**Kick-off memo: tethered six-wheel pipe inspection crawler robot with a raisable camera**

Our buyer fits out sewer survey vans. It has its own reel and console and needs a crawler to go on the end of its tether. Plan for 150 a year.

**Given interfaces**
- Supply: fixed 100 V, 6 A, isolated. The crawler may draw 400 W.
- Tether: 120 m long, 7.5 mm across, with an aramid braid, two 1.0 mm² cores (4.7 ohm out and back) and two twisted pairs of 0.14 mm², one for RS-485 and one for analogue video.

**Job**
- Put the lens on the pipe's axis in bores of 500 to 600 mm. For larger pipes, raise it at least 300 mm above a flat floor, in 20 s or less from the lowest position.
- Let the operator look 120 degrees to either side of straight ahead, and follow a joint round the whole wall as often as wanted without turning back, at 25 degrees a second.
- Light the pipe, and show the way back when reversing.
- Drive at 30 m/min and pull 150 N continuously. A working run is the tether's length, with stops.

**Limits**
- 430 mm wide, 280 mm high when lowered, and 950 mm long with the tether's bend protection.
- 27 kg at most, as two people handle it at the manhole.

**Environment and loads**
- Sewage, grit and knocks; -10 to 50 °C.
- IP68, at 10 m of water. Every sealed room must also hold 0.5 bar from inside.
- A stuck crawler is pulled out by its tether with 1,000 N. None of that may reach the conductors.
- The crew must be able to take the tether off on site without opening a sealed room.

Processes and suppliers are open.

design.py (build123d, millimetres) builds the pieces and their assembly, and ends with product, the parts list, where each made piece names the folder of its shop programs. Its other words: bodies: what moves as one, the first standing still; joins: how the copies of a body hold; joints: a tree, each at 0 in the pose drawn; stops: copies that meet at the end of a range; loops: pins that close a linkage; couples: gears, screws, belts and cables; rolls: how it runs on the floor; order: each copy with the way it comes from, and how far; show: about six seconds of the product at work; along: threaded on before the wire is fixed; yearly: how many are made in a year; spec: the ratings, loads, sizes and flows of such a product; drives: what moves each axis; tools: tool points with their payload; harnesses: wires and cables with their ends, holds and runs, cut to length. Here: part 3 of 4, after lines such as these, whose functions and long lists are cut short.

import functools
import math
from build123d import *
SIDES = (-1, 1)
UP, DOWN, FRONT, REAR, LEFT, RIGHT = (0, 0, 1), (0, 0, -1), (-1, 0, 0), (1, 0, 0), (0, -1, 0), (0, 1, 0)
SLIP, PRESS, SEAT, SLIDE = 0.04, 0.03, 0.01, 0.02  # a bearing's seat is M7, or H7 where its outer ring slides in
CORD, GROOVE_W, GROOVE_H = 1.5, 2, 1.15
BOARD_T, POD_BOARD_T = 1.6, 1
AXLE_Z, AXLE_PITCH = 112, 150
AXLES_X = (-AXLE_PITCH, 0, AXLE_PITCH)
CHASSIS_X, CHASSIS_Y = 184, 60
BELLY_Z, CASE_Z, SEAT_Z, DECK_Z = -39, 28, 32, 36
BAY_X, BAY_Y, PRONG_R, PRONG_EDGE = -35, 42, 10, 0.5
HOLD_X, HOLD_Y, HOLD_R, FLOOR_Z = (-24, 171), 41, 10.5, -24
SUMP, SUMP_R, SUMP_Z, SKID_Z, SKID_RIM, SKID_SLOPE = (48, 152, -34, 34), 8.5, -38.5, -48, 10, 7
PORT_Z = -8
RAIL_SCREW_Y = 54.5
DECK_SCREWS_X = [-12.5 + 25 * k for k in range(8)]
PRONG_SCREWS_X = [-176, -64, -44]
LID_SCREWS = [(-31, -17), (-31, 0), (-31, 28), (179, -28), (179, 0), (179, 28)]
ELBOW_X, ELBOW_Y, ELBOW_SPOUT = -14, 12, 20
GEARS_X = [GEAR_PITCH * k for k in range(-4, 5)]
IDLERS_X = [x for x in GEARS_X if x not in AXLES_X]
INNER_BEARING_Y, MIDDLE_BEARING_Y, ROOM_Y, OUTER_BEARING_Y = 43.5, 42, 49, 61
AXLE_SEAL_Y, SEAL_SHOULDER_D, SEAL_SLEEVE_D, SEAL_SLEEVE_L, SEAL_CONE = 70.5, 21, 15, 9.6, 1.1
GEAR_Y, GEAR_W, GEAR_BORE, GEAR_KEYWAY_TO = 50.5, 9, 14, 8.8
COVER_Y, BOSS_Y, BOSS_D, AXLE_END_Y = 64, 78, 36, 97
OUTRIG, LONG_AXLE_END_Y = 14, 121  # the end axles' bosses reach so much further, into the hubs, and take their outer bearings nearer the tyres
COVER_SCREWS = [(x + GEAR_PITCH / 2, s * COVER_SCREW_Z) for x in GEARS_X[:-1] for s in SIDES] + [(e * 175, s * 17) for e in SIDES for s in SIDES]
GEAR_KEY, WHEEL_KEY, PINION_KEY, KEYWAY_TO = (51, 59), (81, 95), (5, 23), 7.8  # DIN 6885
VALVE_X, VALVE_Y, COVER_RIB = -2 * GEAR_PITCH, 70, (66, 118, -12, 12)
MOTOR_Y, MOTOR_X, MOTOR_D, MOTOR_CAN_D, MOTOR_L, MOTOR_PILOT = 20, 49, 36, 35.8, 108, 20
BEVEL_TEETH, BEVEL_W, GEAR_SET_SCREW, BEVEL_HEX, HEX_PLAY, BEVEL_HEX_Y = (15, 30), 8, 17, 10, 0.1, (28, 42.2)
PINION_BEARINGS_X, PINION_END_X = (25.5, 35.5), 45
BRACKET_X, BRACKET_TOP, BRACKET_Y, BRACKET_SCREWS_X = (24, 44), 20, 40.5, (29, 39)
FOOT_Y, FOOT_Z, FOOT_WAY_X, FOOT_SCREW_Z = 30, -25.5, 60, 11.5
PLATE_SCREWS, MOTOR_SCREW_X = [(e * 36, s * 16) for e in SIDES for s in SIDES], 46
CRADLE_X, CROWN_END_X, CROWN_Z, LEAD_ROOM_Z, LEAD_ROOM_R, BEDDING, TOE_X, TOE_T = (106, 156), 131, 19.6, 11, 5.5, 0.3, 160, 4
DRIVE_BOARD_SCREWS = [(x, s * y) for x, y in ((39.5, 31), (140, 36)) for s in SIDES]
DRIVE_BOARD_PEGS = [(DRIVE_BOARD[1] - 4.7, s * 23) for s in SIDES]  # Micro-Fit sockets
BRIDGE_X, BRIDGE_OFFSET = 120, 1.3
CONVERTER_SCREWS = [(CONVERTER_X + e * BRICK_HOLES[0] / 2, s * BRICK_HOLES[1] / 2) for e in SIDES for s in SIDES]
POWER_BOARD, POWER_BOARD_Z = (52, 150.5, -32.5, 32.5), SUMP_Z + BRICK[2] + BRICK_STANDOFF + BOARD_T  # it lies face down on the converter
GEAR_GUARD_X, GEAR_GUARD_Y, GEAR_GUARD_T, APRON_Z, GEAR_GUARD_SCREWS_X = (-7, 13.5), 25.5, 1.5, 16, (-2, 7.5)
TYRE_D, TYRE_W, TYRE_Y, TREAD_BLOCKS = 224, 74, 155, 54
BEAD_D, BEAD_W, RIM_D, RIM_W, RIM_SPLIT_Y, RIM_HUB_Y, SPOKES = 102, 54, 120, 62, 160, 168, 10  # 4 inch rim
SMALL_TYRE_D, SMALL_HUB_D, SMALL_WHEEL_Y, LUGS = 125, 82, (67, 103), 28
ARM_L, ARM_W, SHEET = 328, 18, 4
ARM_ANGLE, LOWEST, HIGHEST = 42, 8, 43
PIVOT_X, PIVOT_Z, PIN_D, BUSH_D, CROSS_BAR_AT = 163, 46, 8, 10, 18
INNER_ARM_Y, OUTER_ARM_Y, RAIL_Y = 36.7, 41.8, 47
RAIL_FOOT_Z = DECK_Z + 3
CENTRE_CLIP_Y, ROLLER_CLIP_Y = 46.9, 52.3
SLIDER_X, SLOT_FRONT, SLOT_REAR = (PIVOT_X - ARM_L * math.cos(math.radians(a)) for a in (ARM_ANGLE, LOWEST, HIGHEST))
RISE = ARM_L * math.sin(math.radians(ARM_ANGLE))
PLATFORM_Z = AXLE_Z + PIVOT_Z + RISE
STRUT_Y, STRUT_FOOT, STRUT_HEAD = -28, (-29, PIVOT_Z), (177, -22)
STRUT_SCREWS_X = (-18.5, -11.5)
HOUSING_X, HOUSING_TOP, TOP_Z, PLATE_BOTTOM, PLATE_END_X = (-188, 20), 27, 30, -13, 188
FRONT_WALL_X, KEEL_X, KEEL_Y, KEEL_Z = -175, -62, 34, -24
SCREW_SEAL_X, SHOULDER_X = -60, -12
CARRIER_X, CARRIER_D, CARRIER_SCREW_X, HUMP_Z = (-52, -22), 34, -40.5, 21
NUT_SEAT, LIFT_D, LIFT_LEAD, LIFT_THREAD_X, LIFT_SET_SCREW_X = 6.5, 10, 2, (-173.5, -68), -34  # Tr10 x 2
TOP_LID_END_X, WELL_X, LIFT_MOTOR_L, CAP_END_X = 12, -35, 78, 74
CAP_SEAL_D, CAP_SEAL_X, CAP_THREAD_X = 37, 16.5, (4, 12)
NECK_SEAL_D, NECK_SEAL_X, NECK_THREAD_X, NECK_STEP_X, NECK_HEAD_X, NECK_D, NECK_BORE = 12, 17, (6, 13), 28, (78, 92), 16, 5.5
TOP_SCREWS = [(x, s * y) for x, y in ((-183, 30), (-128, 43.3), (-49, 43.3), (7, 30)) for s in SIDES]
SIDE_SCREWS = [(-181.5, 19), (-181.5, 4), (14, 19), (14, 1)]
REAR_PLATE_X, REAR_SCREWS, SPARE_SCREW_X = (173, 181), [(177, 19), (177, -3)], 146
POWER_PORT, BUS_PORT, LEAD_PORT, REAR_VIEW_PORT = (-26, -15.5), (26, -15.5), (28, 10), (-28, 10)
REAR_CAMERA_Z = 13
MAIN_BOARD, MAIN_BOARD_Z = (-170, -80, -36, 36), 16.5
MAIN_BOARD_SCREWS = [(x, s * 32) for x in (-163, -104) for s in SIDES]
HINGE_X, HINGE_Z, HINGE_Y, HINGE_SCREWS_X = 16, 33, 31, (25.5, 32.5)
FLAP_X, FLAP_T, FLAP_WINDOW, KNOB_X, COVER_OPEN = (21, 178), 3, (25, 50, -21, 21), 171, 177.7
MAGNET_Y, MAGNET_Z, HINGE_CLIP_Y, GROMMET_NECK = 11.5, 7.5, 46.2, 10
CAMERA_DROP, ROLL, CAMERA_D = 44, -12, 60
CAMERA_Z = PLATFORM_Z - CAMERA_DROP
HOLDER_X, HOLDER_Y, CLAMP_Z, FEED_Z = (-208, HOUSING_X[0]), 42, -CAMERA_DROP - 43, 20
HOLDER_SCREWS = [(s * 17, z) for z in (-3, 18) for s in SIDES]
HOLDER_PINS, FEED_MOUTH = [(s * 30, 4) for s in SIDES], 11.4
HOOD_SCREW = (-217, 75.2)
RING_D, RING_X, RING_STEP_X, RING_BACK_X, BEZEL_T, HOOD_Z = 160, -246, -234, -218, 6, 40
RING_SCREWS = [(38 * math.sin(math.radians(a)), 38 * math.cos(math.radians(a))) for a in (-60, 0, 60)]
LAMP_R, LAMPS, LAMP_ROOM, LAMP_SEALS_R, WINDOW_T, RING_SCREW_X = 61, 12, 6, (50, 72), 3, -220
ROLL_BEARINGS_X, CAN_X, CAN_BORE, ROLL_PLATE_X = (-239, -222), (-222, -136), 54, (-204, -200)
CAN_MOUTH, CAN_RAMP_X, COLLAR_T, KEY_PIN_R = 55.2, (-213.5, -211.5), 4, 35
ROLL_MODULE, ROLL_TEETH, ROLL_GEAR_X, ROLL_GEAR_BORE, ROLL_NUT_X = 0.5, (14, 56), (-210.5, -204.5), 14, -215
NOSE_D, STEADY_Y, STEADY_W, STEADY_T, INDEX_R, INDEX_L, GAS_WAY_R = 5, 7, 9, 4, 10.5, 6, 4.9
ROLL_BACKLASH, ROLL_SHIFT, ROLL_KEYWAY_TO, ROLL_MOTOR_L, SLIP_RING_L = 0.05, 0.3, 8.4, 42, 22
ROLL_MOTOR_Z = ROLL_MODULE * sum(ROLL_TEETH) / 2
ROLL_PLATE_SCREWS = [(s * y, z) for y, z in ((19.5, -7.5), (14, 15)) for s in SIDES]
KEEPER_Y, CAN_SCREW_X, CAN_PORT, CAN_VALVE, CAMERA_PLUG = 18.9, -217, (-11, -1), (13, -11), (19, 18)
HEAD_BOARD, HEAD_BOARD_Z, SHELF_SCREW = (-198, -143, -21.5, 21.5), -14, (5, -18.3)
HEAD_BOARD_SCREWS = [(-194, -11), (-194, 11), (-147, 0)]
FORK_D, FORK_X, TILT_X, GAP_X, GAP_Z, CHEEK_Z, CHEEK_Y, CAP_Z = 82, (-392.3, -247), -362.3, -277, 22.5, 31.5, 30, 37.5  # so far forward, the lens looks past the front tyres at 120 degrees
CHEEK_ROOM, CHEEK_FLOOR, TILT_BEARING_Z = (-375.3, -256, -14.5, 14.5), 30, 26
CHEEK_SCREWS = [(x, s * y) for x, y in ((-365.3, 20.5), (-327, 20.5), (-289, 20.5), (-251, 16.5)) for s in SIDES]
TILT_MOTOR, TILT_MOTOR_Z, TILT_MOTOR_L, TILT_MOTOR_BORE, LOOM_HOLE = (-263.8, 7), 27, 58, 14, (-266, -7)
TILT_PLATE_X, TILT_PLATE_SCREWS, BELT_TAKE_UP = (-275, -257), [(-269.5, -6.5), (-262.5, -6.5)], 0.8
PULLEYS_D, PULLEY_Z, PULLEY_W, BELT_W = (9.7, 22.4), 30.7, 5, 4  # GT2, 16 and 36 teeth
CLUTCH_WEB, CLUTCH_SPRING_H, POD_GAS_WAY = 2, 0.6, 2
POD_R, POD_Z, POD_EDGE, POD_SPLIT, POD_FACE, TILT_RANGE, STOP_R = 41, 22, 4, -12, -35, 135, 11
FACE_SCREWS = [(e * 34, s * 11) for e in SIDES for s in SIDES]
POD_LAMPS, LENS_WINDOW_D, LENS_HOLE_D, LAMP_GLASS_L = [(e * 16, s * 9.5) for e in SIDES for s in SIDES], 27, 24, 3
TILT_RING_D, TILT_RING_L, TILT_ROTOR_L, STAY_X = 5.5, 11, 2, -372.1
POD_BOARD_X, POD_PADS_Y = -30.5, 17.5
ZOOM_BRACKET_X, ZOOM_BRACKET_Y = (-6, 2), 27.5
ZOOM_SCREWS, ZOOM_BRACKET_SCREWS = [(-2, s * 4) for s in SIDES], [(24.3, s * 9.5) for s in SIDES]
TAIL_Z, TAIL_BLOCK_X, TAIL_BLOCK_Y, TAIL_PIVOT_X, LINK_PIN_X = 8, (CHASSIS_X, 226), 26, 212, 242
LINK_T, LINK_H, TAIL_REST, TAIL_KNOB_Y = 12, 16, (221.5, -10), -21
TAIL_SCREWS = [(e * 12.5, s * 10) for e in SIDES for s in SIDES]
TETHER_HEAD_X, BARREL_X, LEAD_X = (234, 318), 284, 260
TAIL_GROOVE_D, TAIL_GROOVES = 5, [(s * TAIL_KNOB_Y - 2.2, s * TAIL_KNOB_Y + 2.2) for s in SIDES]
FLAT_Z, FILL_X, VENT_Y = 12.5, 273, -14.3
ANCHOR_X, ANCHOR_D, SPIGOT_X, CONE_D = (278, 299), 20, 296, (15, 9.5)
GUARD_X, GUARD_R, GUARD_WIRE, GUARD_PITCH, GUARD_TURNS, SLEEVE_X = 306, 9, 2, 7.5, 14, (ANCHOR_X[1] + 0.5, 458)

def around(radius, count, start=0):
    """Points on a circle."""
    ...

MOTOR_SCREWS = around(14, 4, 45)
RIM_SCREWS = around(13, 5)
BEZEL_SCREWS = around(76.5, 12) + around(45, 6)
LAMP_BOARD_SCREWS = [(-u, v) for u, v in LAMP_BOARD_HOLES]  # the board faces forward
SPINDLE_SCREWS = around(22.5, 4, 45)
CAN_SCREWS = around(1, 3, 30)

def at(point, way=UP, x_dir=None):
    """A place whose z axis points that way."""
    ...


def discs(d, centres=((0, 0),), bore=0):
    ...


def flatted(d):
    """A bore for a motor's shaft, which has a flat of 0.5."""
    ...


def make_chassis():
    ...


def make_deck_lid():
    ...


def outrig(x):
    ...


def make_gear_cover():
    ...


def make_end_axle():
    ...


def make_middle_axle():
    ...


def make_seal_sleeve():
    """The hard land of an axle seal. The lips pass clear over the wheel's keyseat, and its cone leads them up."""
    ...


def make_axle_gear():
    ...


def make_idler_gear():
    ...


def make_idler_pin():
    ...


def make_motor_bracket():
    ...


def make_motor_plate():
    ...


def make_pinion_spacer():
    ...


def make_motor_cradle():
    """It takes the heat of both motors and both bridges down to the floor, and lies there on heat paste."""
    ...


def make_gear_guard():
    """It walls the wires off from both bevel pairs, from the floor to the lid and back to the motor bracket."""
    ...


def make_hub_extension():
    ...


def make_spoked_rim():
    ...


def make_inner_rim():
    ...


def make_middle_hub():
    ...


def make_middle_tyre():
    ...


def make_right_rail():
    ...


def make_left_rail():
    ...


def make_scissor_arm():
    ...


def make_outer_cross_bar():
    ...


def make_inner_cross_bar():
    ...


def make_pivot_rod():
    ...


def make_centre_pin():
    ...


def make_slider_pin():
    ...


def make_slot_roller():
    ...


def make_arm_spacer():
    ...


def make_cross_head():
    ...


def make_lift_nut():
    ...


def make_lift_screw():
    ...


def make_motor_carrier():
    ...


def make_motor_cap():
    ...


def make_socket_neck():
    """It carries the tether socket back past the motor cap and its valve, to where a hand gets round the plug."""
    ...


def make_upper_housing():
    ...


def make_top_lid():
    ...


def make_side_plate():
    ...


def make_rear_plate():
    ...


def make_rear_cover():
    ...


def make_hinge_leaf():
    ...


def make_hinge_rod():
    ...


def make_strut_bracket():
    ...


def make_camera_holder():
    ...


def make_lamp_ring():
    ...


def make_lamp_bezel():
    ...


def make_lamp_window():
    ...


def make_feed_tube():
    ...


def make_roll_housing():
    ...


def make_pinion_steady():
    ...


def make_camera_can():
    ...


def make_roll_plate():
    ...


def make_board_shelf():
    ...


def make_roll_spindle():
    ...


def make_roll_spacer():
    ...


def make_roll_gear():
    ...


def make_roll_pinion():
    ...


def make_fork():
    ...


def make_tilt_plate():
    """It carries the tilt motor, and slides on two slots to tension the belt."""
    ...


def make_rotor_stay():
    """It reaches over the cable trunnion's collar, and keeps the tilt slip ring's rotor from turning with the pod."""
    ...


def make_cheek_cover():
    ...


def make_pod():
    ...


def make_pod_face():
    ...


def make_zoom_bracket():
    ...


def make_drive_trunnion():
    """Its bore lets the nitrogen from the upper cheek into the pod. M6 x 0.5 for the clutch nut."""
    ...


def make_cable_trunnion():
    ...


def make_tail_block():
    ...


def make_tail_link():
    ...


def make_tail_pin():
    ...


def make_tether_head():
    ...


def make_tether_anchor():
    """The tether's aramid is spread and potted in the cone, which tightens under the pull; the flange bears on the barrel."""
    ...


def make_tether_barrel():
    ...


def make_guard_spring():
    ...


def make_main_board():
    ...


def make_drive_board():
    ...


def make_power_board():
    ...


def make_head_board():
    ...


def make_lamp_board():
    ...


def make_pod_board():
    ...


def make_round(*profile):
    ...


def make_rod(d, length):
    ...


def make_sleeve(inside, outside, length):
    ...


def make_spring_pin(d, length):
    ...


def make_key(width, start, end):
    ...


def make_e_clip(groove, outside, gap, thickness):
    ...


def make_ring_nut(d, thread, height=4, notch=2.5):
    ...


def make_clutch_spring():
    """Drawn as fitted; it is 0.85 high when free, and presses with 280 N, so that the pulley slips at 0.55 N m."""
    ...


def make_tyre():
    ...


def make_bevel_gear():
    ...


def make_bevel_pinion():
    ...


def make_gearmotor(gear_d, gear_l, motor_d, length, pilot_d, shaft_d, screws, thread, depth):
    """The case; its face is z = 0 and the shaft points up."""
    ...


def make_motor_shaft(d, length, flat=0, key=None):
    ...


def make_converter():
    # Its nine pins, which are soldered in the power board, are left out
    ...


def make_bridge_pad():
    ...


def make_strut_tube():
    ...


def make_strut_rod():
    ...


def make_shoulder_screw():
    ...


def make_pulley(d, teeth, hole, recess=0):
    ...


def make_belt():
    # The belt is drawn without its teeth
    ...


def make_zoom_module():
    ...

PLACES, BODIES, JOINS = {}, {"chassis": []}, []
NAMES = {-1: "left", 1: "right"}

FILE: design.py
CHASSIS, PLATFORM, CAMERA, TAIL = Pos(0, 0, AXLE_Z), Pos(0, 0, PLATFORM_Z), Pos(0, 0, CAMERA_Z), Pos(0, 0, AXLE_Z + TAIL_Z)
HEAD = CAMERA * Rot(ROLL, 0, 0)
POD = HEAD * Pos(TILT_X, 0, 0)
TO_KEEL = Vector(0, BUS_PORT[0] - CAN_PORT[0], BUS_PORT[1] + CAMERA_DROP - CAN_PORT[1]).normalized()
CAMERA_SOCKET = CAMERA * at((CAN_X[1], *CAN_PORT), REAR, tuple(TO_KEEL))
SQUEEZED = GROOVE_H - CORD / 2


def copies(piece, body, *places):
    known = PLACES.setdefault(piece, [])
    names = [f"{piece}-{len(known) + k + 1}" for k in range(len(places))]
    known += places
    BODIES.setdefault(body, []).extend(names)
    return names


def bearing(size, inner_body, outer_body, place):
    return copies(f"Bearing {size} inner ring", inner_body, place) + copies(f"Bearing {size} outer ring", outer_body, place)


def join(names, other, how):
    JOINS.extend([name, other[0], how] for name in names)
    return names


def put(names, way=None, travel=0, **more):
    return {"put": names, **({"from": list(way), "travel": travel} if way else {}), **more}


def group(name, *steps):
    return {"group": name, "steps": list(steps)}


def point(frame, *xyz):
    return list((frame * Pos(*xyz)).position)


def rolled(way):
    return tuple(Vector(way).rotate(Axis.X, ROLL))


def gear_body(s, x):
    return f"{NAMES[s]} " + (("front", "middle", "rear")[AXLES_X.index(x)] + " axle" if x in AXLES_X else f"idler {IDLERS_X.index(x) + 1}")


def on_axle(s, x, y=0):
    return CHASSIS * at((x, s * y, 0), (0, s, 0), (-s, 0, 0))


def fit_gear_case(s, chassis):
    out, inward, steps = (0, s, 0), (0, -s, 0), []
    for x in GEARS_X:
        body, frame = gear_body(s, x), on_axle(s, x)
        if x in IDLERS_X:
            pin, gear = copies("Idler pin", "chassis", frame), copies("Idler gear", body, on_axle(s, x, GEAR_Y))
            rings = bearing("608", "chassis", body, on_axle(s, x, GEAR_Y + 1))
            join(pin, chassis, "press"), join(rings[:1], pin, "press"), join(rings[1:], gear, "press")
            steps += [put(pin, out, 20), group(body, put(gear), put(rings, out, 10)), put(["@" + body], out, 20)]
            continue
        shaft, gear = copies("End axle" if x else "Middle axle", body, frame), copies("Axle gear", body, on_axle(s, x, GEAR_Y))
        inner = bearing("6901" if x else "6001", body, "chassis", on_axle(s, x, INNER_BEARING_Y if x else MIDDLE_BEARING_Y))
        outer = bearing("6001", body, "chassis", on_axle(s, x, OUTER_BEARING_Y + outrig(x)))
        sleeve = copies("Seal sleeve", body, on_axle(s, x, OUTER_BEARING_Y + outrig(x) + 8))  # retaining compound seals it on the axle
        join(gear + inner[:1] + outer[:1] + sleeve, shaft, "press")  # the outer rings slide into chassis and cover by hand
        steps += [group(body, put(shaft), put(copies("Gear key", body, frame * Pos(GEAR_BORE / 2 - 2.5, 0, 0)), (-s, 0, 0), 8), put(gear, inward, 35), put(inner, inward, 25), put(outer, out, 50),
                        put(sleeve, out, 45)),
                  put(["@" + body], out, 40)]
    cover = copies("Gear cover", "chassis", CHASSIS * Rot(90 - 90 * s, 0, 0))
    body, apex = gear_body(s, 0), on_axle(s, 0, MOTOR_Y)
    return steps + [
        put(join(copies("Case seal", "chassis", CHASSIS * at((0, s * (CHASSIS_Y - SQUEEZED), 0), out)), chassis, "glue"), out, 70),  # a dab in each scallop keeps it in its groove
        put(cover, out, 70),
        put(copies("Cover screw", "chassis", *[CHASSIS * at((x, s * COVER_Y, z), out) for x, z in COVER_SCREWS]), out, 15),
        put(join(copies("Axle seal", "chassis", *[on_axle(s, x, AXLE_SEAL_Y + outrig(x)) for x in AXLES_X]), cover, "press"), out, 40),
        put(copies("Fill valve", "chassis", on_axle(s, VALVE_X, VALVE_Y)), out, 10),
        put(copies("Bevel gear", body, apex), path=[[0, -s * 17, 0], [0, 0, 70]]),
        put(copies("Bevel set screw", body, apex * at((0, 10 - HEX_PLAY / 2, GEAR_SET_SCREW), RIGHT)), UP, 40)]


def fit_chassis():
    chassis = copies("Chassis", "chassis", CHASSIS)
    steps = [put(chassis), *fit_gear_case(-1, chassis), *fit_gear_case(1, chassis)]
    pinions, bracket, motors = [], [put(copies("Motor bracket", "chassis", CHASSIS))], [put(copies("Motor plate", "chassis", CHASSIS))]
    for s in SIDES:
        body, face, apex = f"{NAMES[s]} motor shaft", CHASSIS * at((MOTOR_X, s * MOTOR_Y, 0), FRONT, (0, s, 0)), CHASSIS * at((0, s * MOTOR_Y, 0), REAR, (0, -s, 0))
        pinion, (first, second) = copies("Bevel pinion", body, apex), (bearing("6903", body, "chassis", apex * Pos(0, 0, x)) for x in PINION_BEARINGS_X)
        join([first[0], second[0]], pinion, "press")
        pinions.append(group(f"{NAMES[s]} pinion", put(pinion), put(first, REAR, 25), put(copies("Pinion spacer", body, apex * Pos(0, 0, PINION_BEARINGS_X[0] + 7)), REAR, 20), put(second, REAR, 15)))
        bracket.append(put([f"@{NAMES[s]} pinion"], REAR, 35))
        motors += [put(copies("Drive motor", "chassis", face) + copies("Drive motor shaft", body, face * Rot(0, 0, 180)), REAR, 30),
                   put(copies("Bracket screw", "chassis", *[face * Pos(u, v, MOTOR_X - MOTOR_SCREW_X) for u, v in MOTOR_SCREWS]), FRONT, 15),
                   put(copies("Pinion key", body, face * Rot(0, 0, 180) * Pos(2.2, 0, 0)), path=[[0, -s * 3, 0], [-25, 0, 0]])]
    rail_screws = [CHASSIS * Pos(x, s * RAIL_SCREW_Y, RAIL_FOOT_Z) for x in PRONG_SCREWS_X + DECK_SCREWS_X for s in SIDES]
    converter = copies("Converter", "chassis", CHASSIS * Pos(0, 0, SUMP_Z))
    return steps + [
        group("power unit", put(converter), put(join(copies("Power board", "chassis", CHASSIS * at((0, 0, POWER_BOARD_Z), DOWN)), converter, "solder"), UP, 10)),
        put(["@power unit"], UP, 80),  # the converter's base plate lies on heat paste
        put(copies("Converter screw", "chassis", *[CHASSIS * Pos(x, y, POWER_BOARD_Z) for x, y in CONVERTER_SCREWS]), UP, 80),
        *pinions, group("motor pair", *motors),
        group("drive motors", *bracket, put(["@motor pair"], REAR, 25), put(copies("Motor plate screw", "chassis", *[CHASSIS * at((MOTOR_X, y, z), REAR) for y, z in PLATE_SCREWS]), REAR, 15),
              put(copies("Motor cradle", "chassis", CHASSIS), REAR, 55)),
        put(["@drive motors"], path=[[6.9, 0, 0], [0, 0, 70]]),
        put(copies("Foot screw", "chassis", *[CHASSIS * Pos(x, 0, FOOT_SCREW_Z) for x in BRACKET_SCREWS_X]) + copies("Toe screw", "chassis", CHASSIS * Pos(TOE_X, 0, FLOOR_Z + TOE_T)), UP, 70),
        put(join(copies("Motor bedding", "chassis", *[CHASSIS * at((CRADLE_X[0], s * MOTOR_Y, 0), REAR) for s in SIDES]), ["Motor cradle-1"], "glue"), in_place="poured"),
        put(copies("Gear guard", "chassis", CHASSIS), UP, 70),
        put(copies("Bracket screw", "chassis", *[CHASSIS * Pos(x, 0, FLOOR_Z + GEAR_GUARD_T) for x in GEAR_GUARD_SCREWS_X]), UP, 70),
        put(join(copies("Bridge thermal pad", "chassis", *[CHASSIS * Pos(BRIDGE_X, y + BRIDGE_OFFSET, 0) for _, y in DRIVE_BOARD_PEGS]), ["Motor cradle-1"], "glue"), UP, 20),
        put(copies("Drive board", "chassis", CHASSIS * Pos(0, 0, BRACKET_TOP)), UP, 20),
        put(copies("Short screw", "chassis", *[CHASSIS * Pos(x, y, BRACKET_TOP + BOARD_T) for x, y in DRIVE_BOARD_SCREWS]), UP, 20),
        put(copies("Blank plug", "chassis", CHASSIS * at((BAY_X, 0, PORT_Z), FRONT)), FRONT, 12),
        put(copies("Deck seal", "chassis", CHASSIS * Pos(0, 0, SEAT_Z - SQUEEZED)), UP, 10),
        group("deck", put(copies("Deck lid", "chassis", CHASSIS)),
              put(copies("Deck elbow", "chassis", *[CHASSIS * Pos(ELBOW_X, s * ELBOW_Y, DECK_Z) for s in SIDES]), UP, 12),
              put(copies("Strut bracket", "chassis", CHASSIS), UP, 20),
              put(copies("Bracket screw", "chassis", *[CHASSIS * Pos(x, STRUT_Y, DECK_Z + 3.5) for x in STRUT_SCREWS_X]), UP, 20)),
        put(["@deck"], UP, 20),
        put(copies("Cover screw", "chassis", *[CHASSIS * Pos(x, y, DECK_Z) for x, y in LID_SCREWS]), UP, 15),
        put(copies("Left rail", "chassis", CHASSIS) + copies("Right rail", "chassis", CHASSIS), UP, 10),
        put(copies("Cover screw", "chassis", *rail_screws[:6]) + copies("Rail screw", "chassis", *rail_screws[6:]), UP, 15)]


def fit_upper_housing():
    on = lambda x, y=0, z=0, way=REAR: PLATFORM * at((x, y, z), way)
    housing, carrier, screw = copies("Upper housing", "platform", PLATFORM), copies("Motor carrier", "platform", PLATFORM), copies("Lift screw", "lift screw", PLATFORM)
    slider, face, back = PLATFORM * Pos(SLIDER_X, 0, 0), PLATFORM * at((CARRIER_X[1], 0, 0), FRONT, LEFT), HOUSING_X[1]
    cross_head, rings = copies("Cross head", "cross head", slider), bearing("6000", "lift screw", "platform", on(CARRIER_X[0]))
    join(rings[:1], screw, "press"), join(rings[1:], carrier, "press")
    return [
        group("cross head", put(cross_head), put(join(copies("Lift nut", "cross head", slider), cross_head, "press"), FRONT, 20),
              put(join(copies("Magnet", "cross head", slider * Pos(0, MAGNET_Y, MAGNET_Z)), cross_head, "glue"), UP, 5)),
        group("lift screw", put(screw), put(rings, REAR, 25), put(copies("Lock nut", "lift screw", on(CARRIER_X[0] + 8)), REAR, 20)),
        group("lift drive", put(carrier), put(copies("Lift motor", "platform", face) + copies("Lift motor shaft", "lift screw", face), REAR, 20),
              put(copies("Lift motor screw", "platform", *[face * Pos(s * 8.5, 0, 4) for s in SIDES]), FRONT, 35), put(["@lift screw"], FRONT, 30),
              put(copies("Lift set screw", "lift screw", on(LIFT_SET_SCREW_X, 0, 5, UP)), UP, 20),
              put(copies("Lift set screw", "lift screw", on(LIFT_SET_SCREW_X, 5.5, 0, RIGHT)), RIGHT, 20)),
        group("motor cap", put(copies("Motor cap", "platform", PLATFORM)), put(copies("Cap O-ring", "platform", on(CAP_SEAL_X)), FRONT, 15)),
        group("socket neck", put(copies("Socket neck", "platform", PLATFORM * Pos(0, *LEAD_PORT))), put(copies("Neck O-ring", "platform", on(NECK_SEAL_X, *LEAD_PORT)), FRONT, 15),
              put(copies("Tether socket", "platform", on(NECK_HEAD_X[1], *LEAD_PORT)), REAR, 12)),
        group("upper housing", put(housing),
              put(join(copies("Screw seal", "platform", on(SCREW_SEAL_X)), housing, "press"), REAR, 90),
              put(join(copies("Screw bush", "platform", on(FRONT_WALL_X - SHEET)), housing, "press"), path=[[8, 0, 0], [0, 0, -40]]),
              put(["@cross head"], DOWN, 40), put(["@lift drive"], REAR, 210),
              put(copies("Side screw", "platform", on(CARRIER_SCREW_X, 0, HUMP_Z, UP)), UP, 20),
              put(["@motor cap"], REAR, 55), put(copies("Fill valve", "platform", on(CAP_END_X)), REAR, 10),
              put(copies("Cable gland", "platform", on(back, *POWER_PORT), on(back, *BUS_PORT)) + copies("Small gland", "platform", on(back, *REAR_VIEW_PORT)), REAR, 12),
              put(["@socket neck"], REAR, 20),
              put(copies("Cable gland", "platform", on(KEEL_X, *BUS_PORT, FRONT)), FRONT, 10),
              put(copies("Main board", "platform", on(0, 0, MAIN_BOARD_Z, UP)), UP, 15),
              put(copies("Board screw", "platform", *[on(x, y, MAIN_BOARD_Z + BOARD_T, UP) for x, y in MAIN_BOARD_SCREWS]), UP, 15))]

def fit_arms(body, y, rear_z, slope, bar):
    """The steps that bush a pair of arms, its cross bar, and the steps that screw the arms to it."""
    rearward = Vector(math.cos(math.radians(slope)), 0, math.sin(math.radians(slope)))
    bushing, screwing = [], []
    for s in SIDES:
        frame, out, name = at((PIVOT_X, s * y, rear_z), (0, s, 0), tuple(rearward)), (0, s, 0), f"{NAMES[s]} {body}"
        arm = copies("Scissor arm", body, frame)
        bushes = join(copies("Pivot bush", body, *[frame * Pos(x, 0, 0) for x in (0, -ARM_L / 2, -ARM_L)]), arm, "press")
        bushing.append(group(name, put(arm), put(bushes, out, 8)))
        screwing += [put(["@" + name], out, 20), put(copies("Cross bar screw", body, frame * Pos(-CROSS_BAR_AT, 0, SHEET)), out, 15)]
    return bushing, copies(bar, body, at(Vector(PIVOT_X, 0, rear_z) - rearward * CROSS_BAR_AT, RIGHT)), screwing


def fit_roller(body, s, z):
    out = (0, s, 0)
    return [put(copies("Slot roller", body, at((SLIDER_X, s * RAIL_Y, z), out)), out, 10), put(copies("E-clip", body, at((SLIDER_X, s * ROLLER_CLIP_Y, z), out, DOWN)), UP, 12)]


def fit_rod(body, z):
    return [put(copies("Pivot rod", body, at((PIVOT_X, 0, z), RIGHT)), LEFT, 110),
            *[put(copies("Rod screw, thread lock", body, at((PIVOT_X, s * (RAIL_Y + SHEET), z), (0, s, 0))), (0, s, 0), 12) for s in SIDES]]


def fit_lift():
    low, middle = AXLE_Z + PIVOT_Z, ((PIVOT_X + SLIDER_X) / 2, 0, AXLE_Z + PIVOT_Z + RISE / 2)
    housing = fit_upper_housing()
    outer_bushing, outer_bar, outer = fit_arms("outer arms", OUTER_ARM_Y, low, -ARM_ANGLE, "Outer cross bar")
    inner_bushing, inner_bar, inner = fit_arms("inner arms", INNER_ARM_Y, PLATFORM_Z, ARM_ANGLE, "Inner cross bar")
    steps, rear_screws, lower = [put(["@upper housing"]), outer[0], put(outer_bar, REAR, 30), *outer[1:], put(["@inner arms"], path=[[0, 0, 40], [300, 0, 0]])], [], []
    for s in SIDES:
        out, inward = (0, s, 0), (0, -s, 0)
        screws = copies("Side screw", "platform", *[PLATFORM * at((x, s * (RAIL_Y + SHEET), z), out) for x, z in SIDE_SCREWS + REAR_SCREWS])
        steps += [put(copies("Centre pin", "inner arms", at(middle, out)), inward, 18),
                  put(copies("E-clip", "inner arms", at(middle, out, DOWN) * Pos(0, 0, CENTRE_CLIP_Y)), UP, 12),
                  put(copies("Side plate", "platform", PLATFORM * at((0, s * (RAIL_Y + SHEET / 2) + SHEET / 2, 0), LEFT)), out, 15),
                  put(screws[:4] + copies("Rod screw, thread lock", "platform", PLATFORM * at((SPARE_SCREW_X, s * (RAIL_Y + SHEET), 0), out)), out, 12), *fit_roller("cross head", s, PLATFORM_Z)]
        rear_screws += [put(screws[4:], out, 12), put(copies("Arm spacer", "platform", at((PIVOT_X, s * (OUTER_ARM_Y + 0.1), PLATFORM_Z), out)), UP, 35)]
        lower += [put(copies("Arm spacer", "inner arms", at((SLIDER_X, s * (OUTER_ARM_Y - 0.1), low), out)), UP, 25),
                  put(copies("Slider pin", "inner arms", at((SLIDER_X, 0, low), out)), inward, 22), *fit_roller("inner arms", s, low)]
    foot, head = Vector(STRUT_FOOT[0], STRUT_Y, AXLE_Z + STRUT_FOOT[1]), Vector(STRUT_HEAD[0], STRUT_Y, PLATFORM_Z + STRUT_HEAD[1])
    lean = 90 - math.degrees(math.atan2(head.Z - foot.Z, head.X - foot.X))
    return [
        *housing, *outer_bushing, *inner_bushing, group("inner arms", put(inner_bar), *inner),
        group("rear plate", put(copies("Rear plate", "platform", PLATFORM)),
              put(join(copies("Catch magnet", "platform", PLATFORM * Pos(KNOB_X, 0, HOUSING_TOP - 3)), ["Rear plate-1"], "glue"), UP, 5),
              put(copies("Rear camera", "platform", PLATFORM * at((REAR_PLATE_X[1], 0, REAR_CAMERA_Z), REAR)), REAR, 35)),
        group("lift", *steps, put(["@rear plate"], REAR, 40), *rear_screws, *fit_rod("platform", PLATFORM_Z)),
        put(["@lift"], UP, 30), *fit_rod("chassis", low), *lower,
        put(copies("Gas spring rod", "strut rod", Pos(foot) * Rot(0, lean, 0)) + copies("Gas spring tube", "strut tube", Pos(head) * Rot(0, lean + 180, 0)),
            path=[[-22, 0, -1], [0, -2 * STRUT_Y, 0], [80, 0, 0], [200, 0, 150]]),
        put(join(copies("Strut pin", "chassis", at(foot - Vector(0, 6, 0), RIGHT)), ["Strut bracket-1"], "press"), LEFT, 14),
        put(copies("Shoulder screw", "platform", at(head + Vector(0, 4, 0), LEFT)), LEFT, 20)]


def fit_lamp_ring():
    on = lambda x, y=0, z=0: CAMERA * at((x, y, z), FRONT, LEFT)
    feed_z, board_x = FEED_Z + CAMERA_DROP, RING_X + LAMP_ROOM
    front_ring, rear_ring = (copies("Feed O-ring", "platform", on(x, 0, feed_z)) for x in (HOLDER_X[0] - 3, HOLDER_X[1] + 3))
    return [
        put(join(copies("Holder pin", "platform", *[PLATFORM * at((HOLDER_X[1] - 4, y, z), REAR) for y, z in HOLDER_PINS]), ["Upper housing-1"], "press"), FRONT, 10),
        put(copies("Camera holder", "platform", PLATFORM), FRONT, 10),
        put(copies("Cap screw", "platform", *[PLATFORM * at((HOLDER_X[0] + 7, y, z), FRONT) for y, z in HOLDER_SCREWS]), FRONT, 30),
        group("feed tube", put(copies("Feed tube", "platform", PLATFORM * Pos(0, 0, FEED_Z))), put(front_ring, FRONT, 5), put(rear_ring, REAR, 5)), put(["@feed tube"], FRONT, 30),
        put(copies("Lamp ring", "platform", CAMERA), FRONT, 25),
        put(copies("Cap screw", "platform", *[on(RING_SCREW_X, y, z) for y, z in RING_SCREWS]), FRONT, 50),
        put(copies("Blanking screw", "platform", CAMERA * Pos(HOOD_SCREW[0], 0, HOOD_SCREW[1])), UP, 10),
        put(copies("Lamp board", "platform", on(board_x)), FRONT, 10),
        put(copies("Board screw", "platform", *[on(board_x - BOARD_T, y, z) for y, z in LAMP_BOARD_SCREWS]), FRONT, 12),
        put(copies("Inner lamp O-ring", "platform", on(RING_X + SQUEEZED)) + copies("Outer lamp O-ring", "platform", on(RING_X + SQUEEZED)), FRONT, 5),
        put(copies("Lamp window", "platform", on(RING_X)), FRONT, 5), put(copies("Lamp bezel", "platform", CAMERA), FRONT, 10),
        put(copies("Bezel screw", "platform", *[on(RING_X - BEZEL_T, y, z) for y, z in BEZEL_SCREWS]), FRONT, 12)]


def fit_camera():
    on = lambda x, y=0, z=0, way=REAR, frame=CAMERA: frame * at((x, y, z), way)
    up, down = rolled(UP), rolled(DOWN)
    fork, pod, face = copies("Fork", "head", HEAD), copies("Pod", "pod", POD), copies("Pod face", "pod", POD)
    housing, spindle, plate = copies("Roll housing", "platform", CAMERA), copies("Roll spindle", "head", HEAD), copies("Roll plate", "platform", CAMERA)
    aside, head, covers = [], [put(fork), put(pod, FRONT, 75)], []
    for s, piece in ((1, "Drive trunnion"), (-1, "Cable trunnion")):
        cheek, out = Rot(90 - 90 * s, 0, 0), up if s > 0 else down
        pin, rings = copies(piece, "pod", POD * cheek), bearing("6700", "pod", "head", POD * cheek * Pos(0, 0, TILT_BEARING_Z))
        join(pin, pod, "press"), join(rings[:1], pin, "press"), join(rings[1:], fork, "press")  # retaining compound also seals the trunnion in the pod
        inward = tuple(-v for v in out)
        aside.append(group(piece, put(pin), put(rings, inward, 15), put(copies("Trunnion O-ring", "pod", POD * cheek * Pos(0, 0, GAP_Z + 1.7)), inward, 10)))
        head.append(put(["@" + piece], out, 20))
        covers += [put(copies("Cheek seal", "head", HEAD * cheek * Pos(0, 0, CHEEK_Z - SQUEEZED)), out, 10), put(copies("Cheek cover", "head", HEAD * cheek), out, 10),
                   put(copies("Cheek screw", "head", *[HEAD * cheek * Pos(x, y, CAP_Z - 2.8) for x, y in CHEEK_SCREWS]), out, 12)]
    tilt_face, roll_face = HEAD * Pos(*TILT_MOTOR, TILT_MOTOR_Z), on(ROLL_PLATE_X[1], 0, ROLL_MOTOR_Z, FRONT)
    in_mesh = roll_face * Rot(0, 0, 90 - 180 / ROLL_TEETH[0] + ROLL * ROLL_TEETH[1] / ROLL_TEETH[0])
    tilt_shaft, roll_shaft = copies("Tilt motor shaft", "tilt motor shaft", tilt_face), copies("Roll motor shaft", "roll motor shaft", in_mesh)
    front_rings, rear_rings = (bearing("6804", "head", "platform", on(x)) for x in ROLL_BEARINGS_X)
    join([front_rings[0], rear_rings[0]], spindle, "press"), join([front_rings[1], rear_rings[1]], housing, "press")
    gear, tilt_ring = join(copies("Roll gear", "head", on(ROLL_GEAR_X[0], frame=HEAD)), spindle, "glue"), POD * Pos(0, 0, -CHEEK_FLOOR)  # gear and key take retaining compound
    head += [
        put(join(copies("Tilt slip ring", "pod", tilt_ring), ["Cable trunnion-1"], "glue") + join(copies("Tilt slip ring rotor", "head", tilt_ring), ["Rotor stay-1"], "glue"), down, 15),
        put(copies("Rotor stay", "head", HEAD), down, 10), put(copies("Pod screw", "head", on(STAY_X, 0, -CHEEK_FLOOR - TILT_ROTOR_L, DOWN, HEAD)), down, 10),
        put(join(copies("Tilt stop pin", "head", POD * Pos(STOP_R, 0, CHEEK_FLOOR - 10)), fork, "glue"), up, 15),  # the epoxy seals its hole
        put(["@tilt drive"], up, 70), put(copies("Large pulley", "pod", POD * Pos(0, 0, PULLEY_Z)), up, 8),
        put(copies("Clutch spring", "pod", POD * Pos(0, 0, PULLEY_Z + CLUTCH_WEB)), up, 8),
        put(copies("Clutch nut, thread lock", "pod", POD * Pos(0, 0, PULLEY_Z + CLUTCH_WEB + CLUTCH_SPRING_H)), up, 8),
        put(copies("Tilt belt", "head", HEAD), in_place="wound"),  # an endless belt, laid round both pulleys while the motor stands forward
        put(copies("Cheek screw", "head", *[HEAD * Pos(x, y, CHEEK_FLOOR) for x, y in TILT_PLATE_SCREWS]), up, 12),
        put(["@spindle"], REAR, 15),
        put(copies("Spindle screw", "head", *[on(FORK_X[1], y, z, frame=HEAD) for y, z in SPINDLE_SCREWS]), REAR, 15),
        put(["@roll bearings"], REAR, 50),
        put(copies("Roll nut", "head", on(ROLL_NUT_X, frame=HEAD)), REAR, 15),
        put(copies("Pinion steady", "platform", CAMERA), REAR, 15),
        put(copies("Cheek screw", "platform", *[on(ROLL_NUT_X + STEADY_T, s * STEADY_Y, ROLL_MOTOR_Z) for s in SIDES]), REAR, 20),
        put(join(copies("Roll key", "head", on(0.2, ROLL_GEAR_BORE / 2 - 1.8, frame=HEAD)), spindle, "glue"), REAR, 10),
        put(["@roll gear"], REAR, 15),
        put(["@roll drive"], REAR, 15),
        put(copies("Cheek screw", "platform", *[on(ROLL_PLATE_X[1], y, z) for y, z in ROLL_PLATE_SCREWS]), REAR, 10),
        put(copies("Head board", "platform", on(0, 0, HEAD_BOARD_Z, UP)), REAR, 60),
        put(copies("Board screw", "platform", *[on(x, y, HEAD_BOARD_Z + BOARD_T, UP) for x, y in HEAD_BOARD_SCREWS]), UP, 8),
        put(["@zoom module"], FRONT, 65),
        put(copies("Pod screw", "pod", *[on(ZOOM_BRACKET_X[1] - 2, y, z, FRONT, POD) for y, z in ZOOM_BRACKET_SCREWS]), FRONT, 40),
        put(copies("Pod seal", "pod", on(POD_SPLIT + SQUEEZED, frame=POD)), FRONT, 25), put(["@pod face"], FRONT, 25),
        put(copies("Pod screw", "pod", *[on(POD_SPLIT - 2, y, z, FRONT, POD) for y, z in FACE_SCREWS]), FRONT, 20),
        *covers, put(copies("Can O-ring", "platform", on(ROLL_PLATE_X[0] - 5)), REAR, 75), put(["@camera can"], REAR, 90),
        *[put(copies("Can screw", "platform", on(CAN_SCREW_X, y * (CAMERA_D / 2 - 0.3), z * (CAMERA_D / 2 - 0.3), (0, y, z))), (0, y, z), 10) for y, z in CAN_SCREWS]]
    return [
        *aside,
        group("tilt drive", put(copies("Tilt plate", "head", HEAD)), put(copies("Tilt motor", "head", tilt_face) + tilt_shaft, down, 15),
              put(copies("Tilt motor screw", "head", *[tilt_face * Pos(s * 4.5, 0, 1.3) for s in SIDES]), up, 10),
              put(join(copies("Small pulley", "tilt motor shaft", HEAD * Pos(*TILT_MOTOR, PULLEY_Z)), tilt_shaft, "glue"), up, 8)),
        group("zoom module", put(copies("Zoom module", "pod", POD)), put(copies("Zoom bracket", "pod", POD), rolled(RIGHT), 10),
              put(copies("Pod screw", "pod", *[on(x, ZOOM_BRACKET_Y - 3, z, RIGHT, POD) for x, z in ZOOM_SCREWS]), rolled(RIGHT), 12)),
        group("spindle", put(spindle), put(copies("Spigot O-ring", "head", on(FORK_X[1] - 6.5)), FRONT, 5)),
        group("roll bearings", put(housing), put(join(copies("Roll seal", "platform", on(RING_X)), housing, "press"), FRONT, 8),
              put(join(copies("Key pin", "platform", on(RING_X + COLLAR_T / 2, 0, -KEY_PIN_R, UP)), housing, "press"), DOWN, 10), put(front_rings, REAR, 40),
              put(copies("Roll spacer", "head", on(ROLL_BEARINGS_X[0] + 7)), REAR, 35), put(rear_rings, REAR, 25),
              put(copies("Side screw", "platform", *[on(ROLL_NUT_X, s * KEEPER_Y) for s in SIDES]), REAR, 20)),
        group("roll gear", put(gear), put(join(copies("Index magnet", "head", on(ROLL_GEAR_X[1] - 2, -INDEX_R, frame=HEAD)), gear, "glue"), REAR, 5)),
        group("roll drive", put(plate), put(copies("Roll motor", "platform", roll_face) + roll_shaft, REAR, 20),
              put(copies("Roll motor screw", "platform", *[roll_face * Pos(s * 5.5, 0, 1.9) for s in SIDES]), FRONT, 10),
              put(join(copies("Index switch", "platform", on(ROLL_PLATE_X[0], -INDEX_R)), plate, "glue"), REAR, 15),
              put(join(copies("Roll pinion", "roll motor shaft", in_mesh * Pos(0, 0, ROLL_PLATE_X[1] - ROLL_GEAR_X[1])), roll_shaft, "glue"), FRONT, 10),
              put(join(copies("Slip ring", "platform", on(ROLL_PLATE_X[0])), plate, "glue") + join(copies("Slip ring rotor", "head", on(ROLL_PLATE_X[0])), spindle, "glue"), REAR, 20),
              put(copies("Board shelf", "platform", CAMERA), REAR, 10),
              put(copies("Shelf screw", "platform", *[on(ROLL_PLATE_X[0] + 0.1, s * SHELF_SCREW[0], SHELF_SCREW[1], FRONT) for s in SIDES]), FRONT, 12)),
        group("pod face", put(face), put(join(copies("Lens window", "pod", on(POD_FACE, frame=POD)), face, "glue"), FRONT, 5),
              put(join(copies("Lamp glass", "pod", *[on(POD_FACE, y, z, frame=POD) for y, z in POD_LAMPS]), face, "glue"), FRONT, 8),
              put(join(copies("Pod board", "pod", POD * at((POD_BOARD_X + POD_BOARD_T, 0, 0), FRONT, LEFT)), face, "glue"), REAR, 10)),
        group("camera can", put(copies("Camera can", "platform", CAMERA)),
              put(copies("Camera socket", "platform", on(CAN_X[1], *CAN_PORT)) + copies("Fill valve", "platform", on(CAN_X[1], *CAN_VALVE)), REAR, 10)),
        group("camera", *head), put(["@camera"], FRONT, 140),
        put(copies("Clamp screw", "platform", PLATFORM * at((sum(HOLDER_X) / 2, -10, CLAMP_Z), LEFT)), LEFT, 25),
        put(copies("Camera plug", "platform", CAMERA_SOCKET), REAR, 8)]


def fit_rear_cover():
    hinges = [PLATFORM * Pos(HINGE_X, s * HINGE_Y, HINGE_Z) for s in SIDES]
    rod = copies("Hinge rod", "platform", PLATFORM * at((HINGE_X, 0, HINGE_Z), RIGHT))
    return [
        put(copies("Lead grommet", "platform", PLATFORM * at((REAR_PLATE_X[0], *LEAD_PORT), REAR)), UP, 28),
        put(copies("Tether plug", "platform", PLATFORM * at((NECK_HEAD_X[1] + 4, *LEAD_PORT), REAR)), REAR, 12),
        put(copies("Tray seal", "platform", PLATFORM * Pos(0, 0, HOUSING_TOP - SQUEEZED)), UP, 10), put(copies("Top lid", "platform", PLATFORM), UP, 15),
        put(copies("Lid screw, thread lock", "platform", *[PLATFORM * Pos(x, y, TOP_Z - 1.5) for x, y in TOP_SCREWS]), UP, 10),
        group("rear cover", put(copies("Rear cover", "rear cover", PLATFORM * Pos(0, 0, HOUSING_TOP))), put(copies("Hinge leaf", "rear cover", *hinges), UP, 10),
              put(copies("Hinge screw", "rear cover", *[PLATFORM * Pos(x, s * HINGE_Y, TOP_Z + 2) for x in HINGE_SCREWS_X for s in SIDES]), UP, 8),
              put(copies("Catch screw", "rear cover", PLATFORM * at((KNOB_X, 0, HOUSING_TOP), DOWN)), DOWN, 12),
              put(copies("Cover knob", "rear cover", PLATFORM * Pos(KNOB_X, 0, TOP_Z)), UP, 10)),
        put(["@rear cover"], UP, 15), put(rod, LEFT, 110),
        put(copies("Hinge clip", "platform", *[PLATFORM * at((HINGE_X, s * HINGE_CLIP_Y, HINGE_Z), (0, s, 0), DOWN) for s in SIDES]), UP, 8)]


def fit_tail():
    on = lambda x: TAIL * at((x, 0, 0), REAR)
    block, link, head = copies("Tail block", "chassis", TAIL), copies("Tail link", "tail", TAIL), copies("Tether head", "tail", TAIL)
    pin, anchor, barrel = copies("Link pin", "tail", TAIL * at((LINK_PIN_X, -11, 0), RIGHT)), copies("Tether anchor", "tail", TAIL), copies("Tether barrel", "tail", TAIL)
    join(link + head, pin, "press")
    return [
        put(block, REAR, 10), put(copies("Cap screw", "chassis", *[TAIL * at((CHASSIS_X + 12, y, z), REAR) for y, z in TAIL_SCREWS]), REAR, 55),
        put(join(copies("Tail rest pin", "chassis", TAIL * at((TAIL_REST[0], -25, TAIL_REST[1]), RIGHT)), block, "press"), LEFT, 55),
        # Guard and anchor are threaded on the tether. A ring of its jacket is cut away at the anchor and the aramid is potted; the cores stay whole, so there is no splice.
        # The free end is drawn through the head and out of the gland's hole, and takes first the gland and then its plug.
        group("bend guard", put(barrel), put(join(copies("Tether sleeve", "tail", on(SLEEVE_X[0])), barrel, "glue"), REAR, 30),
              put(join(copies("Guard spring", "tail", on(GUARD_X)), barrel, "glue"), REAR, 160)),
        group("tether head", put(head), put(link, FRONT, 20), put(pin, LEFT, 28)),
        group("tail", put(anchor), put(copies("Anchor O-ring", "tail", on(SPIGOT_X - 5)), FRONT, 15),
              put(join(copies("Tether potting", "tail", on(ANCHOR_X[0])), anchor, "glue"), in_place="poured"),
              put(["@tether head"], FRONT, 25), put(["@bend guard"], REAR, 20), put(copies("Lead gland", "tail", TAIL * Pos(LEAD_X, 0, FLAT_Z)), UP, 10),
              put(copies("Blanking screw", "tail", TAIL * Pos(FILL_X, 0, FLAT_Z)), UP, 10), put(copies("Blanking screw", "tail", TAIL * at((FILL_X, VENT_Y, 0), LEFT)), LEFT, 10)),
        put(["@tail"], REAR, 30), put(copies("Tail pin", "chassis", TAIL * at((TAIL_PIVOT_X, 0, 0), RIGHT)), LEFT, 55),
        put(copies("Tail knob", "chassis", TAIL * Pos(TAIL_PIVOT_X, TAIL_KNOB_Y, TAIL_GROOVE_D / 2)), UP, 15)]


def fit_wheels():
    steps = []
    for s, x in ((s, x) for x in (0, -AXLE_PITCH, AXLE_PITCH) for s in SIDES):
        body, frame, out = gear_body(s, x), on_axle(s, x), (0, s, 0)
        steps.append(put(copies("Wheel key", body, frame * Pos(3.5, 0, outrig(x))), (-s, 0, 0), 8))
        if x:
            parts = [put(copies("Hub extension", body, frame)), put(copies("Inner rim", body, frame), out, 60), put(copies("Tyre", body, on_axle(s, x, TYRE_Y)), out, 70),
                     put(copies("Spoked rim", body, frame), out, 40), put(copies("Cap screw", body, *[frame * Pos(u, v, RIM_HUB_Y) for u, v in RIM_SCREWS]), out, 25)]
            screw = copies("Wheel screw, thread lock", body, on_axle(s, x, LONG_AXLE_END_Y + 8))
        else:
            hub = copies("Middle hub", body, frame)
            parts = [put(hub), put(join(copies("Middle tyre", body, frame), hub, "glue"), out, 40)]
            screw = copies("Middle wheel screw, thread lock", body, on_axle(s, x, SMALL_WHEEL_Y[1] - 3))
        steps += [group(body + " wheel", *parts), put([f"@{body} wheel"], out, 45), put(screw, out, 85)]
    return steps


ORDER = [*fit_chassis(), *fit_lift(), *fit_lamp_ring(), *fit_camera(), *fit_tail(), *fit_rear_cover(), *fit_wheels()]
join(["Camera holder-1"], ["Camera can-1"], "clamp")

MADE = {  # 420 is bought as hardened and tempered bar, which yields at 600 MPa; every land under a lip seal is hardened again to 55 HRC, and ground
    ("aluminium 6061-T6", "aluminium"): [
        "Chassis", "Deck lid", "Gear cover", "Motor bracket", "Motor plate", "Motor cradle", "Hub extension", "Spoked rim", "Middle hub", "Left rail", "Right rail",
        "Motor carrier", "Motor cap", "Upper housing", "Top lid", "Rear plate", "Hinge leaf", "Strut bracket", "Camera holder", "Lamp ring", "Lamp bezel",
        "Feed tube", "Roll housing", "Camera can", "Roll plate", "Board shelf", "Roll spacer", "Fork", "Rotor stay", "Cheek cover", "Tail block", "Tilt plate", "Zoom bracket",
    ],
    ("aluminium 6061-T6", "black anodised"): ["Inner rim", "Pod", "Pod face"],
    ("aluminium 5052-H32", "aluminium"): ["Rear cover"],
    ("stainless steel 303", "stainless steel"): [
        "Idler pin", "Outer cross bar", "Inner cross bar", "Pivot rod", "Centre pin", "Slider pin", "Arm spacer", "Hinge rod", "Socket neck",
        "Roll pinion", "Drive trunnion", "Cable trunnion", "Tail link", "Tail pin", "Tether head", "Tether anchor", "Tether barrel", "Pinion spacer",
    ],
    ("stainless steel 304", "stainless steel"): ["Scissor arm", "Side plate", "Guard spring"],
    ("stainless steel 420", "stainless steel"): ["End axle", "Middle axle", "Seal sleeve", "Cross head", "Lift screw", "Roll spindle"],
    ("alloy steel 42CrMo4", "blackened steel"): ["Axle gear", "Idler gear"],
    ("phosphor bronze", "bronze"): ["Slot roller", "Lift nut", "Pinion steady"],
    ("brass C360", "brass"): ["Roll gear"],
    ("rubber NBR", "black rubber"): ["Middle tyre"],
    ("acrylic", "clear"): ["Lamp window"],
    ("PA12", "black plastic"): ["Gear guard"],
    ("FR4", "green plastic"): ["Main board", "Drive board", "Power board", "Head board", "Lamp board", "Pod board"],
}
SCREWS = {
    "Cover screw": ("ISO7380", 3, 10), "Rail screw": ("ISO7380", 3, 12), "Short screw": ("ISO7380", 3, 6), "Lid screw, thread lock": ("ISO7380", 3, 6),
    "Bracket screw": ("ISO7380", 3, 8), "Hinge screw": ("ISO7380", 3, 5), "Side screw": ("ISO7380", 4, 10), "Rod screw, thread lock": ("ISO7380", 5, 8),
    "Board screw": ("ISO7380", 2.5, 5), "Bezel screw": ("ISO7380", 2.5, 10), "Middle wheel screw, thread lock": ("ISO7380", 5, 10),
    "Motor plate screw": ("ISO4762", 3, 12), "Lift motor screw": ("ISO4762", 3, 8), "Cap screw": ("ISO4762", 4, 20), "Clamp screw": ("ISO4762", 5, 20),
    "Wheel screw, thread lock": ("ISO4762", 5, 16), "Cheek screw": ("ISO4762", 2.5, 8), "Pod screw": ("ISO4762", 2, 6),
    "Tilt motor screw": ("ISO4762", 1.6, 3), "Roll motor screw": ("ISO4762", 2, 4), "Cross bar screw": ("ISO10642", 4, 12),
    "Spindle screw": ("ISO10642", 3, 10), "Can screw": ("ISO10642", 2.5, 6), "Shelf screw": ("ISO10642", 2.5, 10), "Bevel set screw": ("ISO4026", 4, 5),
    "Lift set screw": ("ISO4026", 3, 3), "Foot screw": ("ISO4762", 5, 45), "Toe screw": ("ISO4762", 4, 12), "Converter screw": ("ISO7380", 3, 20),
    "Blanking screw": ("ISO7380", 3, 5),
}
O_RINGS = {
    "Spigot O-ring": (31.5, 1.5), "Cap O-ring": (34.5, 1.5), "Feed O-ring": (7.5, 1.5), "Inner lamp O-ring": (98, 1.5), "Outer lamp O-ring": (142, 1.5),
    "Can O-ring": (51.5, 1.5), "Trunnion O-ring": (8.5, 1), "Anchor O-ring": (17.5, 1.5), "Neck O-ring": (9.5, 1.5),
}
MOTORS = {  # gearhead, motor, length, pilot, shaft and tapped holes
    "Drive motor": (MOTOR_D, 44, MOTOR_CAN_D, MOTOR_L, MOTOR_PILOT - 0.05, 8, MOTOR_SCREWS, 3, 6),
    "Lift motor": (26, 29, 25, LIFT_MOTOR_L, 9.95, 5, around(8.5, 2), 3, 5),
    "Roll motor": (16, 17, 15.6, ROLL_MOTOR_L, 5.95, 3, around(5.5, 2), 2, 3),
    "Tilt motor": (12, 29, 11.8, TILT_MOTOR_L, 4, 3, around(4.5, 2), 1.6, 2.5),
}

if __name__ == "__main__":
    each = lambda name, piece: [place * piece for place in PLACES[name]]
    assembly = Compound(children=[
        *each("Chassis", make_chassis()),  # Chassis
        *each("Deck lid", make_deck_lid()),  # Deck lid
        *each("Gear cover", make_gear_cover()),  # Gear cover
        *each("End axle", make_end_axle()),  # End axle
        *each("Middle axle", make_middle_axle()),  # Middle axle
        *each("Seal sleeve", make_seal_sleeve()),  # Seal sleeve
        *each("Axle gear", make_axle_gear()),  # Axle gear
        *each("Idler gear", make_idler_gear()),  # Idler gear
        *each("Idler pin", make_idler_pin()),  # Idler pin
        *each("Motor bracket", make_motor_bracket()),  # Motor bracket
        *each("Motor plate", make_motor_plate()),  # Motor plate
        *each("Pinion spacer", make_pinion_spacer()),  # Pinion spacer
        *each("Motor cradle", make_motor_cradle()),  # Motor cradle
        *each("Gear guard", make_gear_guard()),  # Gear guard
        *each("Hub extension", make_hub_extension()),  # Hub extension
        *each("Spoked rim", make_spoked_rim()),  # Spoked rim
        *each("Inner rim", make_inner_rim()),  # Inner rim
        *each("Middle hub", make_middle_hub()),  # Middle hub
        *each("Middle tyre", make_middle_tyre()),  # Middle tyre
        *each("Left rail", make_left_rail()),  # Left rail
        *each("Right rail", make_right_rail()),  # Right rail
        *each("Scissor arm", make_scissor_arm()),  # Scissor arm
        *each("Outer cross bar", make_outer_cross_bar()),  # Outer cross bar
        *each("Inner cross bar", make_inner_cross_bar()),  # Inner cross bar
        *each("Pivot rod", make_pivot_rod()),  # Pivot rod
        *each("Centre pin", make_centre_pin()),  # Centre pin
        *each("Slider pin", make_slider_pin()),  # Slider pin
        *each("Slot roller", make_slot_roller()),  # Slot roller
        *each("Arm spacer", make_arm_spacer()),  # Arm spacer
        *each("Cross head", make_cross_head()),  # Cross head
        *each("Lift nut", make_lift_nut()),  # Lift nut
        *each("Lift screw", make_lift_screw()),  # Lift screw
        *each("Motor carrier", make_motor_carrier()),  # Motor carrier
        *each("Motor cap", make_motor_cap()),  # Motor cap
        *each("Socket neck", make_socket_neck()),  # Socket neck
        *each("Upper housing", make_upper_housing()),  # Upper housing
        *each("Top lid", make_top_lid()),  # Top lid
        *each("Side plate", make_side_plate()),  # Side plate
        *each("Rear plate", make_rear_plate()),  # Rear plate
        *each("Rear cover", make_rear_cover()),  # Rear cover
        *each("Hinge leaf", make_hinge_leaf()),  # Hinge leaf
        *each("Hinge rod", make_hinge_rod()),  # Hinge rod
        *each("Strut bracket", make_strut_bracket()),  # Strut bracket
        *each("Camera holder", make_camera_holder()),  # Camera holder
        *each("Lamp ring", make_lamp_ring()),  # Lamp ring
        *each("Lamp bezel", make_lamp_bezel()),  # Lamp bezel
        *each("Lamp window", make_lamp_window()),  # Lamp window
        *each("Feed tube", make_feed_tube()),  # Feed tube
        *each("Roll housing", make_roll_housing()),  # Roll housing
        *each("Camera can", make_camera_can()),  # Camera can
        *each("Roll plate", make_roll_plate()),  # Roll plate
        *each("Board shelf", make_board_shelf()),  # Board shelf
        *each("Roll spindle", make_roll_spindle()),  # Roll spindle
        *each("Roll spacer", make_roll_spacer()),  # Roll spacer
        *each("Roll gear", make_roll_gear()),  # Roll gear
        *each("Roll pinion", make_roll_pinion()),  # Roll pinion
        *each("Pinion steady", make_pinion_steady()),  # Pinion steady
        *each("Fork", make_fork()),  # Fork
        *each("Tilt plate", make_tilt_plate()),  # Tilt plate
        *each("Rotor stay", make_rotor_stay()),  # Rotor stay
        *each("Cheek cover", make_cheek_cover()),  # Cheek cover
        *each("Pod", make_pod()),  # Pod
        *each("Pod face", make_pod_face()),  # Pod face
        *each("Zoom bracket", make_zoom_bracket()),  # Zoom bracket
        *each("Drive trunnion", make_drive_trunnion()),  # Drive trunnion
        *each("Cable trunnion", make_cable_trunnion()),  # Cable trunnion
        *each("Tail block", make_tail_block()),  # Tail block
        *each("Tail link", make_tail_link()),  # Tail link
        *each("Tail pin", make_tail_pin()),  # Tail pin
        *each("Tether head", make_tether_head()),  # Tether head
        *each("Tether anchor", make_tether_anchor()),  # Tether anchor
        *each("Tether barrel", make_tether_barrel()),  # Tether barrel
        *each("Guard spring", make_guard_spring()),  # Guard spring
        *each("Main board", make_main_board()),  # Main board
        *each("Drive board", make_drive_board()),  # Drive board
        *each("Power board", make_power_board()),  # Power board
        *each("Head board", make_head_board()),  # Head board
        *each("Lamp board", make_lamp_board()),  # Lamp board
        *each("Pod board", make_pod_board()),  # Pod board
        *each("Tyre", make_tyre()),  # Tyre
        *each("Bevel gear", make_bevel_gear()),  # Bevel gear
        *each("Bevel pinion", make_bevel_pinion()),  # Bevel pinion
        *each("Drive motor", make_gearmotor(*MOTORS["Drive motor"])),  # Drive motor
        *each("Drive motor shaft", make_motor_shaft(8, 24, key=PINION_KEY)),  # Drive motor shaft
        *each("Lift motor", make_gearmotor(*MOTORS["Lift motor"])),  # Lift motor
        *each("Lift motor shaft", make_motor_shaft(4.98, 16, 2)),  # Lift motor shaft
        *each("Roll motor", make_gearmotor(*MOTORS["Roll motor"])),  # Roll motor
        *each("Roll motor shaft", make_motor_shaft(2.97, 14, 1)),  # Roll motor shaft
        *each("Tilt motor", make_gearmotor(*MOTORS["Tilt motor"])),  # Tilt motor
        *each("Tilt motor shaft", make_motor_shaft(2.97, 8.5, 1)),  # Tilt motor shaft
        *each("Small pulley", make_pulley(PULLEYS_D[0], 16, flatted(3))),  # Small pulley
        *each("Large pulley", make_pulley(PULLEYS_D[1], 36, discs(6 + SLIP), recess=15)),  # Large pulley
        *each("Clutch spring", make_clutch_spring()),  # Clutch spring
        *each("Clutch nut, thread lock", make_ring_nut(11, 6, 2.4, 1.5)),  # Clutch nut, thread lock
        *each("Tilt belt", make_belt()),  # Tilt belt
        *each("Converter", make_converter()),  # Converter
        *each("Motor bedding", make_sleeve(MOTOR_CAN_D, MOTOR_CAN_D + 2 * BEDDING - SLIDE, CROWN_END_X - CRADLE_X[0])),  # Motor bedding
        *each("Bridge thermal pad", make_bridge_pad()),  # Bridge thermal pad
        *each("Zoom module", make_zoom_module()),  # Zoom module
        *each("Rear camera", make_round((0, -28), (14, -28), (14, -9), (16, -9), (16, 0), (20, 0), (20, 6, 1), (15, 6), (15, 5), (0, 5))),  # Rear camera
        *each("Lens window", make_rod(LENS_WINDOW_D, 2)),  # Lens window

        *each("Lamp glass", make_rod(6, LAMP_GLASS_L)),  # Lamp glass
        *each("Slip ring", make_round((6, 0), (15.5, 0), (15.5, SLIP_RING_L), (0, SLIP_RING_L), (0, 10), (6, 10))),  # Slip ring
        *each("Slip ring rotor", make_round((0, -9), (5.9, -9), (5.9, 10), (0, 10))),  # Slip ring rotor
        *each("Tilt slip ring", make_round((3.1, 0), (TILT_RING_D, 0), (TILT_RING_D, TILT_RING_L), (0, TILT_RING_L), (0, 8), (3.1, 8))),  # Tilt slip ring
        *each("Tilt slip ring rotor", make_round((0, -TILT_ROTOR_L), (3, -TILT_ROTOR_L), (3, 8), (0, 8))),  # Tilt slip ring rotor
        *each("Index switch", make_rod(3, INDEX_L)),  # Index switch
        *each("Gas spring rod", make_strut_rod()),  # Gas spring rod
        *each("Gas spring tube", make_strut_tube()),  # Gas spring tube
        *each("Shoulder screw", make_shoulder_screw()),  # Shoulder screw
        *each("Strut pin", make_spring_pin(6, 12)),  # Strut pin
        *each("Link pin", make_spring_pin(8, 22)),  # Link pin
        *each("Tail rest pin", make_spring_pin(4, 50)),  # Tail rest pin
        *each("Holder pin", make_spring_pin(4, 10)),  # Holder pin
        *each("Key pin", make_spring_pin(2, 10)),  # Key pin
        *each("Tilt stop pin", make_round((0, 0), (2, 0, 0.2), (2, 10, 0.2), (0, 10))),  # Tilt stop pin
        *each("Gear key", make_key(4, *GEAR_KEY)),  # Gear key
        *each("Wheel key", make_key(4, *WHEEL_KEY)),  # Wheel key
        *each("Pinion key", make_key(3, *PINION_KEY)),  # Pinion key
        *each("Roll key", make_key(3, *ROLL_GEAR_X)),  # Roll key
        *each("E-clip", make_e_clip(6, 12, 5.2, 0.7)),  # E-clip
        *each("Hinge clip", make_e_clip(2.3, 6, 1.9, 0.6)),  # Hinge clip
        *each("Roll nut", make_ring_nut(25.5, 20)),  # Roll nut
        *each("Lock nut", make_ring_nut(18, 10)),  # Lock nut
